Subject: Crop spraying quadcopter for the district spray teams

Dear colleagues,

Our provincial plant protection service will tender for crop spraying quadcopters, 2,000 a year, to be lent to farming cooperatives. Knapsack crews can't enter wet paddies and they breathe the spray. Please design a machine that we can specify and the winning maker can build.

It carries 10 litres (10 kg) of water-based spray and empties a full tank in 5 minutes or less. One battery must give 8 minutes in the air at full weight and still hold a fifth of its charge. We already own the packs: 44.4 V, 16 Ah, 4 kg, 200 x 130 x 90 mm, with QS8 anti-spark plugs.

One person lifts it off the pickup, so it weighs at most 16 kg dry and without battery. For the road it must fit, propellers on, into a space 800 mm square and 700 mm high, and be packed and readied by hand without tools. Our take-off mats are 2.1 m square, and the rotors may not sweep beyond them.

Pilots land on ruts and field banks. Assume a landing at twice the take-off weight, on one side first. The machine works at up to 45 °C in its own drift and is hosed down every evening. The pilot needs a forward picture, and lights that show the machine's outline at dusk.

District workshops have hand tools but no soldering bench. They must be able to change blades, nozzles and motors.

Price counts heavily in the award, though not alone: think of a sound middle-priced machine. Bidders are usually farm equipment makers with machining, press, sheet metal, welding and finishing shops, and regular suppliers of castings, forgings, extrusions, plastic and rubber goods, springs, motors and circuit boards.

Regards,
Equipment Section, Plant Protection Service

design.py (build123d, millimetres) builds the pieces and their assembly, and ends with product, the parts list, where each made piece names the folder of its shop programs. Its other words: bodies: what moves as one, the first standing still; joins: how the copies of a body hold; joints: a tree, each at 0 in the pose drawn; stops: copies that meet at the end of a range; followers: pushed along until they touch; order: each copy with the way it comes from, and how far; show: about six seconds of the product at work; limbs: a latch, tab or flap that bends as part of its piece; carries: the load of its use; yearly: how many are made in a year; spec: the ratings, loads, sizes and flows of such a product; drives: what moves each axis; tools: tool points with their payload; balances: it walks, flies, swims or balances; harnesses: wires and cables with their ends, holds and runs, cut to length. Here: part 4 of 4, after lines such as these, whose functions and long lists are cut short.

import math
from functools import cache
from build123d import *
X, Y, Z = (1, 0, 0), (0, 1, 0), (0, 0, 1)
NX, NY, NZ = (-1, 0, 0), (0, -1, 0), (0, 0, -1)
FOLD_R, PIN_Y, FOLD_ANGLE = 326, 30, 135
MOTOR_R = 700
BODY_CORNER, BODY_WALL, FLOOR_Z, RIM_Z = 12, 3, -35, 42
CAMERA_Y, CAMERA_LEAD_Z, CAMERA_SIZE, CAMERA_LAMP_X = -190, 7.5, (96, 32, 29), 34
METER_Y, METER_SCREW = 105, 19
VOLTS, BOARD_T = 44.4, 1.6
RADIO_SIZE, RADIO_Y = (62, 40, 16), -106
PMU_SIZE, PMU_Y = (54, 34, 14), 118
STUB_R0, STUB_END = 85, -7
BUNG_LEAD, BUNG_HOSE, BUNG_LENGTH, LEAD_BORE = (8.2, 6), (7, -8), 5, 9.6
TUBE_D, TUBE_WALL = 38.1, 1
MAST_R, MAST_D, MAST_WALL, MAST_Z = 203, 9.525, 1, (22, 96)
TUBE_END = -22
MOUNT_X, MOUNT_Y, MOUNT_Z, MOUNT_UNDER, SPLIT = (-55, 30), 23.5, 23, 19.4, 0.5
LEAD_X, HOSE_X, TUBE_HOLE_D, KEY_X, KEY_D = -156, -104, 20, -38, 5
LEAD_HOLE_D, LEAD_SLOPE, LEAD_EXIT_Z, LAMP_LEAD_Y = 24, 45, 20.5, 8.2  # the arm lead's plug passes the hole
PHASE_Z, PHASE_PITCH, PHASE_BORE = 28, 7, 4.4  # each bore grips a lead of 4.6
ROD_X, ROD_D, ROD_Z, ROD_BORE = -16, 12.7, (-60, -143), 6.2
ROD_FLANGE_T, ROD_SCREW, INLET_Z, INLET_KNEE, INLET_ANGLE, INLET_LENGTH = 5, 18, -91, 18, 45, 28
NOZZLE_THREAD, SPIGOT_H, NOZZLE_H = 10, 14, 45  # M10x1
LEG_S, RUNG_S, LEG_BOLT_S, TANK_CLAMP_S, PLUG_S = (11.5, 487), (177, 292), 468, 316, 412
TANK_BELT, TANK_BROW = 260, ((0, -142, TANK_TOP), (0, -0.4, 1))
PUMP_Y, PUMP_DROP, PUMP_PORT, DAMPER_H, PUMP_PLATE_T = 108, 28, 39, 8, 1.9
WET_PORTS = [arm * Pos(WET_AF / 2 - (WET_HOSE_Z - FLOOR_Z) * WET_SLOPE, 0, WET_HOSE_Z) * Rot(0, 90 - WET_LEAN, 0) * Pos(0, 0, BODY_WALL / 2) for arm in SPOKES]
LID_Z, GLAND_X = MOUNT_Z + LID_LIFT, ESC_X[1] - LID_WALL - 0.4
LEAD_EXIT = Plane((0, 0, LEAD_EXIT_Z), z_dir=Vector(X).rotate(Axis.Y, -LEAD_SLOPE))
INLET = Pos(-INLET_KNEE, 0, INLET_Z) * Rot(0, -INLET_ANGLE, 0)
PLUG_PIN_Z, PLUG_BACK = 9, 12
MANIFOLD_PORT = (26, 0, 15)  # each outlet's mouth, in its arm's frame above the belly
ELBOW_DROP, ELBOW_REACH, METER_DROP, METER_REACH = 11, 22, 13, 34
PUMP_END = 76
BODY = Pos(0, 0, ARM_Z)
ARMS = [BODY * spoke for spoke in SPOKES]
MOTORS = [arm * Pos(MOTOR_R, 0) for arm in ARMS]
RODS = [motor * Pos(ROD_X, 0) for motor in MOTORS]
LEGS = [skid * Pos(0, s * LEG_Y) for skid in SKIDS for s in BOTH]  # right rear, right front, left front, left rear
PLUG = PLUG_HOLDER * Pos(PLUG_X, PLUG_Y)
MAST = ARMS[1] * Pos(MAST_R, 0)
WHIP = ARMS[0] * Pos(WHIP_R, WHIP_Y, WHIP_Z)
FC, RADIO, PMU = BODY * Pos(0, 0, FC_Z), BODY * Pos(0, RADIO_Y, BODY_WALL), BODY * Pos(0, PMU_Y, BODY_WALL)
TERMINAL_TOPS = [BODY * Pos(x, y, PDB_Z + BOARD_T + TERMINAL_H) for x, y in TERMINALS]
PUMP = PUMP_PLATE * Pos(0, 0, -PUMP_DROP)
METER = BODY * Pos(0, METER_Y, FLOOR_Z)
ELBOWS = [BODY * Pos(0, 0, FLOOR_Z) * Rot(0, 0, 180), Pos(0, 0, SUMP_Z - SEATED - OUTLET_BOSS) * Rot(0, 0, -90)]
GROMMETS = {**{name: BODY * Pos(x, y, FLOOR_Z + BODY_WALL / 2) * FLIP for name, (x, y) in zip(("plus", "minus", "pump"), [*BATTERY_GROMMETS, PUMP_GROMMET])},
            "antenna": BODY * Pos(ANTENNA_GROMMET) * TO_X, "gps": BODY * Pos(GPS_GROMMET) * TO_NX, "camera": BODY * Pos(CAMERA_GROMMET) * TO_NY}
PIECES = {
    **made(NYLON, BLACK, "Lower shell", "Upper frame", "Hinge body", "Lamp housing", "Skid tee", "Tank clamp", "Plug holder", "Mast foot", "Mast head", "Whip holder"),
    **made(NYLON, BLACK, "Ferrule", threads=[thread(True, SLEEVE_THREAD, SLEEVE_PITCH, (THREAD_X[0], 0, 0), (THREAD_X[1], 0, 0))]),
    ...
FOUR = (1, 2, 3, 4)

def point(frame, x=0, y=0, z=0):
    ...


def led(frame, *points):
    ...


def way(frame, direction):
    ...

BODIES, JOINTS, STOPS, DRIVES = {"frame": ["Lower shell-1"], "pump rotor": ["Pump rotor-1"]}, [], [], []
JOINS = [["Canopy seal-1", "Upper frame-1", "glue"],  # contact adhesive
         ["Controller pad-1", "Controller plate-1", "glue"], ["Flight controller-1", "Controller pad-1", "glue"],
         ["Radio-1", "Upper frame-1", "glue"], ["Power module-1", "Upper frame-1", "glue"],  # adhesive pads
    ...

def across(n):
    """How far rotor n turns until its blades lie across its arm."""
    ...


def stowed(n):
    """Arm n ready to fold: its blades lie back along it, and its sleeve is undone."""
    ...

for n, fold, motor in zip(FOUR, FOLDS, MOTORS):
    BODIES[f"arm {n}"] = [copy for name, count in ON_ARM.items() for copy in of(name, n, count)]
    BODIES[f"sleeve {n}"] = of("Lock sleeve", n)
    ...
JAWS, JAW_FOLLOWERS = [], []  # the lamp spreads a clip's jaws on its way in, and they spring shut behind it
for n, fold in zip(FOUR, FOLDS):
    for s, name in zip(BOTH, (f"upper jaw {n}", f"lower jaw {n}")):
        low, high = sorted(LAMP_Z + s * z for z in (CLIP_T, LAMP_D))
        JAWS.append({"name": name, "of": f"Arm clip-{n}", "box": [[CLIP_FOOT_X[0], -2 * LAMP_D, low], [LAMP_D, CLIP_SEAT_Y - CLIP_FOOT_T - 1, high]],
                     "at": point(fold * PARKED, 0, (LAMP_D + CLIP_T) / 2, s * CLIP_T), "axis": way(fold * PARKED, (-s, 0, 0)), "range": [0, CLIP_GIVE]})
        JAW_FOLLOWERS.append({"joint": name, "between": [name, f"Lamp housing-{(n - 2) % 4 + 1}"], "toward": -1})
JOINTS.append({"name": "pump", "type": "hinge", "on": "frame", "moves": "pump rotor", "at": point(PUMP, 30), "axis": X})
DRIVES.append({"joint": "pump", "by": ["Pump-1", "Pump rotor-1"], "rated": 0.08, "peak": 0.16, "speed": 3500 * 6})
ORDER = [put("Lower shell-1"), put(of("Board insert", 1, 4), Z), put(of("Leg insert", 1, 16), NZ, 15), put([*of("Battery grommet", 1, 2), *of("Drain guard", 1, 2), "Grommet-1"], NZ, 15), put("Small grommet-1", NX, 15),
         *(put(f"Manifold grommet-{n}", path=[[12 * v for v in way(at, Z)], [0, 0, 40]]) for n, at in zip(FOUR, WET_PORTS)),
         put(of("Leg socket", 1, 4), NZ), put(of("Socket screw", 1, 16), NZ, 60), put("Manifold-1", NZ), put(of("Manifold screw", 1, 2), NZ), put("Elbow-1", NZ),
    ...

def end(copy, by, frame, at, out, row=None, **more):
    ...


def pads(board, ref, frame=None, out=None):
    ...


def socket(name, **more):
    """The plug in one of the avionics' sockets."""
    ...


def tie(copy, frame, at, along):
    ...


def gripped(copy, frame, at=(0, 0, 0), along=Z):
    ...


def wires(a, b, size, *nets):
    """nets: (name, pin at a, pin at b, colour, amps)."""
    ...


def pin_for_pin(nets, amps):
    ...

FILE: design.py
def lead(name, after, a, b, route, size=None, nets=(), cable=None, holds=None, cover=None):
    """A harness of one run."""
    return {"name": name, "after": after, "ends": {"a": a, "b": b}, "holds": holds or {}, "runs": [{"via": ["a", *route, "b"], **({"cover": cover} if cover else {})}],
            "wires": wires("a", "b", size, *nets), "cables": [{**cable, "from": "a", "to": "b"}] if cable else []}


LEAD_WAY = [(150, 8.4, 6), (262, 7, 8.4), (300, 7, 8.4), (FOLD_R, 8, 7), (MOTOR_R + LEAD_X - 35, 0, 4)]  # drawn in with a cord, past the cross bolts
HOSE_WAY = [(58, 3, -13), (STUB_R0 - 5, *BUNG_HOSE), (STUB_R0 + 10, *BUNG_HOSE), (145, 10, -9), (175, -6, -11), (203, -12, 3), (232, -4, -11), (262, 10, -9), (300, 0, -9), (FOLD_R, -11, -4), (355, -2, -13), (385, 13, -3), (415, 2, -13),
            (445, -13, -3), (475, -2, -13), (505, 12, -6), (548, 6, 4), (MOTOR_R + HOSE_X, 0, -TUBE_D / 2)]  # it snakes, to give what the fold takes
PDB, AVIONICS = "Distribution board-1", "Flight controller-1"
ARM_HOSE, MAIN_HOSE = {"kind": "PU hose 6x4 clear", "d": 6}, {"kind": "PU hose 8x6 clear", "d": 8}

def arm_harnesses(n):
    arm, motor, esc = ARMS[n - 1], MOTORS[n - 1], f"ESC board-{n}"
    power = {"name": f"Arm lead {n}", "after": f"ESC screw-{4 * n}",  # soldered and sealed on the bench: the power unit comes and goes with its lead and plugs
             "ends": {"pdb": {**pads(PDB, f"J{n + 1}"), "after": AVIONICS}, "esc": pads(esc, "J1", motor, NX), "fc": socket(f"motor {n}", keyed="numbered sleeves", after=AVIONICS)},
             "holds": {"fork": {"at": point(arm, 47, 25, 52), "along": way(arm, (1, -1, 0))},
                       "bung": gripped(f"Stub bung-{n}", arm, (STUB_R0 + 2, *BUNG_LEAD), X), "grommet": gripped(f"Lead grommet-{n}", motor * Pos(LEAD_X, 0) * LEAD_EXIT.location)},
             "runs": [["pdb", 31, "fork"], {"via": ["fork", 69, "bung", 509, *led(arm, *LEAD_WAY), "grommet"], "cover": "braid"}, ["grommet", 19, "esc"],
                      {"via": ["fc", 33 if n % 2 else 45, "fork"], "cover": "twisted"}],
             "wires": wires("pdb", "esc", "AWG12 silicone", ("VBAT", 2, 1, "red", 17.5), ("GND>BATN", 1, 2, "black", 17.5))
             + wires("fc", "esc", "AWG26", ("THROTTLE", 1, 3, "white", 0.01), ("GND>SGND", 3, 4, "black", 0.01))}
    phases = [lead(f"Phase lead {n}{net}", f"ESC screw-{4 * n}", end(f"Stator-{n}", "lead", motor, (-32, y, PHASE_Z), NX), pads(esc, ref, motor, X), [27, "gland", 15],
                   "AWG12 silicone", [(net, 1, 1, colour, 26)], holds={"gland": gripped(f"Phase gland-{n}", motor, (GLAND_X + 1, y, PHASE_Z), NX)})
              for net, ref, colour, y in (("U", "J2", "blue", -PHASE_PITCH), ("V", "J5", "yellow", 0), ("W", "J6", "orange", PHASE_PITCH))]
    lamp = lead(f"Lamp lead {n}", f"Strap screw-{2 * n}", pads(esc, "J3", motor, NX), pads(f"Lamp board-{n}", "J1", motor, NX),
                [20, "grommet", 215, *led(motor, (LEAD_X + 20, 8, 6), (TUBE_END, 0, 0))], "AWG26", pin_for_pin([("+12V", "red"), ("GND", "black")], 0.1), cover="twisted",
                holds={"grommet": gripped(f"Lead grommet-{n}", motor, (LEAD_X, LAMP_LEAD_Y, MOUNT_UNDER), NZ)})
    hose = lead(f"Nozzle hose {n}", f"@nozzle {n}", end("Manifold-1", "fitting", arm * Pos(0, 0, FLOOR_Z), MANIFOLD_PORT, X),
                end(f"Inlet fitting-{n}", "fitting", RODS[n - 1] * INLET, (0, 0, INLET_LENGTH), Z),
                [689, point(BODY * WET_PORTS[n - 1]), *led(arm, *HOSE_WAY)], cable=ARM_HOSE)
    return [power, *phases, lamp, hose]


PUMP_LINE = {"name": "Pump line", "after": "Tank screw-4",
             "ends": {"outlet": end("Pump-1", "fitting", PUMP, (0, PUMP_PORT, 0), Y), "meter": end("Flow meter-1", "fitting", METER, (METER_REACH, 0, -METER_DROP), X),
                      "pump": end("Pump-1", "lead", PUMP, (PUMP_END, 0, 12), X, Y), "pdb": {**pads(PDB, "J6"), "fitted_in_place": True}, "fc": socket("pump", fitted_in_place=True)},
             "holds": {"low": tie("Leg-1", LEGS[0], (8, 14, 250), Z), "high": tie("Leg-1", LEGS[0], (8, 14, 385), Z), "grommet": gripped("Grommet-1", GROMMETS["pump"]),
                       "fork": {"at": point(BODY, 67, 22, 14), "along": Z}},
             "runs": [["outlet", 365, *led(PUMP, (45, 85, 0), (190, 40, 10)), "low"], {"via": ["pump", 210, point(PUMP, 185, -15, 20), "low"], "cover": "sleeve"},
                      ["low", 140, point(LEGS[0], 11, 18, TANK_CLAMP_S), "high"], ["high", 185, point(METER, 110, -4, -22), "meter"],
                      {"via": ["high", 180, point(LEGS[0], -4, 19, 420), *led(BODY, (96, 68, -80), (70, 28, -66)), "grommet", 48.5, "fork"], "cover": "sleeve"},
                      ["fork", 36, point(BODY, 59, 24, 32), "pdb"], {"via": ["fork", 80, "fc"], "cover": "twisted"}],
             "wires": wires("pdb", "pump", "AWG20 silicone", ("VPUMP", 2, 1, "red", 0.8), ("GND", 1, 2, "black", 0.8)) + wires("fc", "pump", "AWG26", ("PUMP", 1, 3, "white", 0.01), ("GND", 2, 4, "black", 0.01)),
             "cables": [{**MAIN_HOSE, "from": "outlet", "to": "meter"}]}
POLES_OF_SUPPLY = (("plus", "VBAT", "red"), ("minus", "GND", "black"))
BATTERY_LEAD = {"name": "Battery lead", "after": "@distribution board",  # soldered to its plug on the bench; its ring lugs are bolted to the board
                "ends": {"plug": end("Battery plug-1", "solder", PLUG, (0, -PLUG_BACK, 0), NY, Z, pitch=2 * PLUG_PIN_Z),
                         **{pole: end(f"Power terminal-{k}", "ring M5", TERMINAL_TOPS[k - 1], (0, 0, 0), NX, Z) for k, (pole, _, _) in enumerate(POLES_OF_SUPPLY, 1)}},
                "holds": {"fork": {"at": point(BODY, -122, 0, -100), "along": way(BODY, (3, 0, 1))},
                          **{f"{pole} grommet": gripped(f"Battery grommet-{k}", GROMMETS[pole]) for k, (pole, _, _) in enumerate(POLES_OF_SUPPLY, 1)}},
                "runs": [{"via": ["plug", 97, "fork"], "cover": "braid"}, *(["fork", 98, point(GROMMETS[pole], -5, 0, 25), f"{pole} grommet", 62, pole] for pole, _, _ in POLES_OF_SUPPLY)],
                "wires": [[net, f"plug.{k}", f"{pole}.1", f"16 mm2 silicone {colour}", 71] for k, (pole, net, colour) in enumerate(POLES_OF_SUPPLY, 1)]}
HARNESSES = [
    *(harness for n in FOUR for harness in arm_harnesses(n)), PUMP_LINE, BATTERY_LEAD,
    lead("Suction hose", "Damper screw-4", end("Elbow-2", "fitting", ELBOWS[1], (ELBOW_REACH, 0, -ELBOW_DROP), X), end("Pump-1", "fitting", PUMP, (0, -PUMP_PORT, 0), NY),
         [215, point(ELBOWS[1], ELBOW_REACH, -60, -ELBOW_DROP)], cable=MAIN_HOSE),  # a loop, so that it pulls out of the elbow and the strainer can be cleaned
    lead("Manifold hose", "Meter screw-2", end("Flow meter-1", "fitting", METER, (-METER_REACH, 0, -METER_DROP), NX), end("Elbow-1", "fitting", ELBOWS[0], (ELBOW_REACH, 0, -ELBOW_DROP), X),
         [160, point(METER, -72, -METER_Y / 2, -METER_DROP)], cable=MAIN_HOSE),
    lead("Module supply", AVIONICS, pads(PDB, "J7"), end("Power module-1", "lead", PMU, (-20, -PMU_SIZE[1] / 2, 8), NY, X), [65], "AWG20 silicone", [("VPMU", 2, 1, "red", 0.2), ("GND", 1, 2, "black", 0.2)]),
    lead("Radio supply", AVIONICS, pads(PDB, "J8"), end("Radio-1", "lead", RADIO, (23, RADIO_SIZE[1] / 2, 9), Y, X), [50], "AWG20 silicone", [("VRADIO", 2, 1, "red", 0.3), ("GND", 1, 2, "black", 0.3)]),
    lead("Controller supply", AVIONICS, socket("out"), socket("power"), [115, point(BODY, -10, 60, 60)], "AWG26",
         pin_for_pin([("+5V", "red"), ("+5V", "red"), ("ISENSE", "white"), ("VSENSE", "yellow"), ("GND", "black"), ("GND", "black")], 0.4)),
    lead("Radio link", AVIONICS, socket("link", keyed="label"), socket("radio", keyed="label"), [100, point(BODY, 10, -55, 58)], "AWG28", pin_for_pin([("SBUS", "white"), ("TX>RX", "yellow"), ("RX>TX", "green"), ("GND", "black"), ("GND", "black")], 0.01)),
    lead("Camera lead", "Camera screw-2", end("Camera-1", "lead", BODY, (0, CAMERA_Y + CAMERA_SIZE[1] / 2, CAMERA_LEAD_Z), Y), socket("camera", fitted_in_place=True),
         [14, "grommet", 75, point(BODY, 0, -134, 38)], cable={"kind": "camera cable", "d": 3, "amps": 0.5}, holds={"grommet": gripped("Small grommet-2", GROMMETS["camera"])}),
    lead("Meter lead", AVIONICS, end("Flow meter-1", "lead", METER, (0, 0, 0), Z, X), socket("flow", keyed="numbered sleeves"), [160, *led(BODY, (0, 85, -14), (-6, 67, 5), (-6, 55, 58))], "AWG26",
         pin_for_pin([("+5V", "red"), ("FLOW", "yellow"), ("GND", "black")], 0.02), cover="sleeve"),
    lead("GPS lead", AVIONICS, end("GPS puck-1", "lead", MAST, (-21.5, 0, MAST_Z[1] + 2.5), NZ), socket("gps", fitted_in_place=True),
         [46, "mast", 190, point(MAST, -22, 22, 22), *led(BODY, (-152, 60, -5), (-145, 3, -11)), "grommet", 175, *led(BODY, (-85, -4, -13), (-67, -8, 8), (-60, -16, 40), (-45, -14, 60))],
         cable={"kind": "CAN cable", "d": 3, "amps": 0.1}, holds={"mast": tie("Mast-1", MAST, (-6.5, 0, 58), NZ), "grommet": gripped("Small grommet-1", GROMMETS["gps"])}),
    lead("Antenna lead", AVIONICS, end("Whip antenna-1", "lead", WHIP, (0, 0, -12), NZ), end("Radio-1", "U.FL", RADIO, (24, 8, RADIO_SIZE[2]), Z, exit=X),
         [130, *led(BODY, (170, 55, -8), (145, 20, 14)), "sealant", 190, *led(BODY, (108, 5, 18), (85, -60, 33), (60, -88, 31))], cable={"kind": "RG178 coax", "d": 1.8},
         holds={"sealant": {**gripped("glue", GROMMETS["antenna"]), "on": "Grommet-2"}}),  # the grommet is wide enough for its plug, and is filled afterwards
]

STOWING = {joint: value for n in FOUR for joint, value in stowed(n).items() if not joint.startswith("rotor")}
SHOW = [{"move": {**{f"rotor {n}": 1440 + across(n) for n in FOUR}, "pump": 1800}, "light": True, "seconds": 3, "steady": True},  # spraying
        {"move": STOWING, "seconds": 1}, {"move": {f"fold {n}": FOLD_ANGLE for n in FOUR}, "seconds": 1.2},  # folded for the next field
        {"move": {f"fold {n}": 0 for n in FOUR}, "seconds": 1.2}, {"move": dict.fromkeys(STOWING, 0), "seconds": 1}]

product = {
    "name": "Folding 10 L crop spraying quadcopter",
    "yearly": 2000,
    "pieces": PIECES, "bodies": BODIES, "joins": JOINS, "joints": JOINTS, "stops": STOPS, "drives": DRIVES, "order": ORDER, "harnesses": HARNESSES,
    "limbs": JAWS, "followers": JAW_FOLLOWERS,
    "balances": True,
    "tools": [{"on": "Tank-1", "at": [0, 0, 260], "payload_kg": 10}],
    "carries": [{"on": ["Tank-1"], "newtons": 100}, {"on": ["Battery plate-1"], "newtons": 40}],
    "show": SHOW,
    "spec": {"grams": 12000,
             "volts": VOLTS, "watts": 3150,  # hovering with a full tank
             "loads": [{"on": "Hub-1", "newtons": 150, "way": Z}],  # one rotor's peak thrust
             "flows": [{"of": "water", "bar": 0.02, "in": [0, 0, TANK_BELT], "out": point(ELBOWS[1], ELBOW_REACH - 2, 0, -ELBOW_DROP), "bore": 3},
                       {"of": "water", "bar": 4, "in": point(RODS[0] * INLET, z=INLET_LENGTH - 2), "out": point(RODS[0], z=ROD_Z[1] - NOZZLE_H - 19), "bore": 2}]},
}
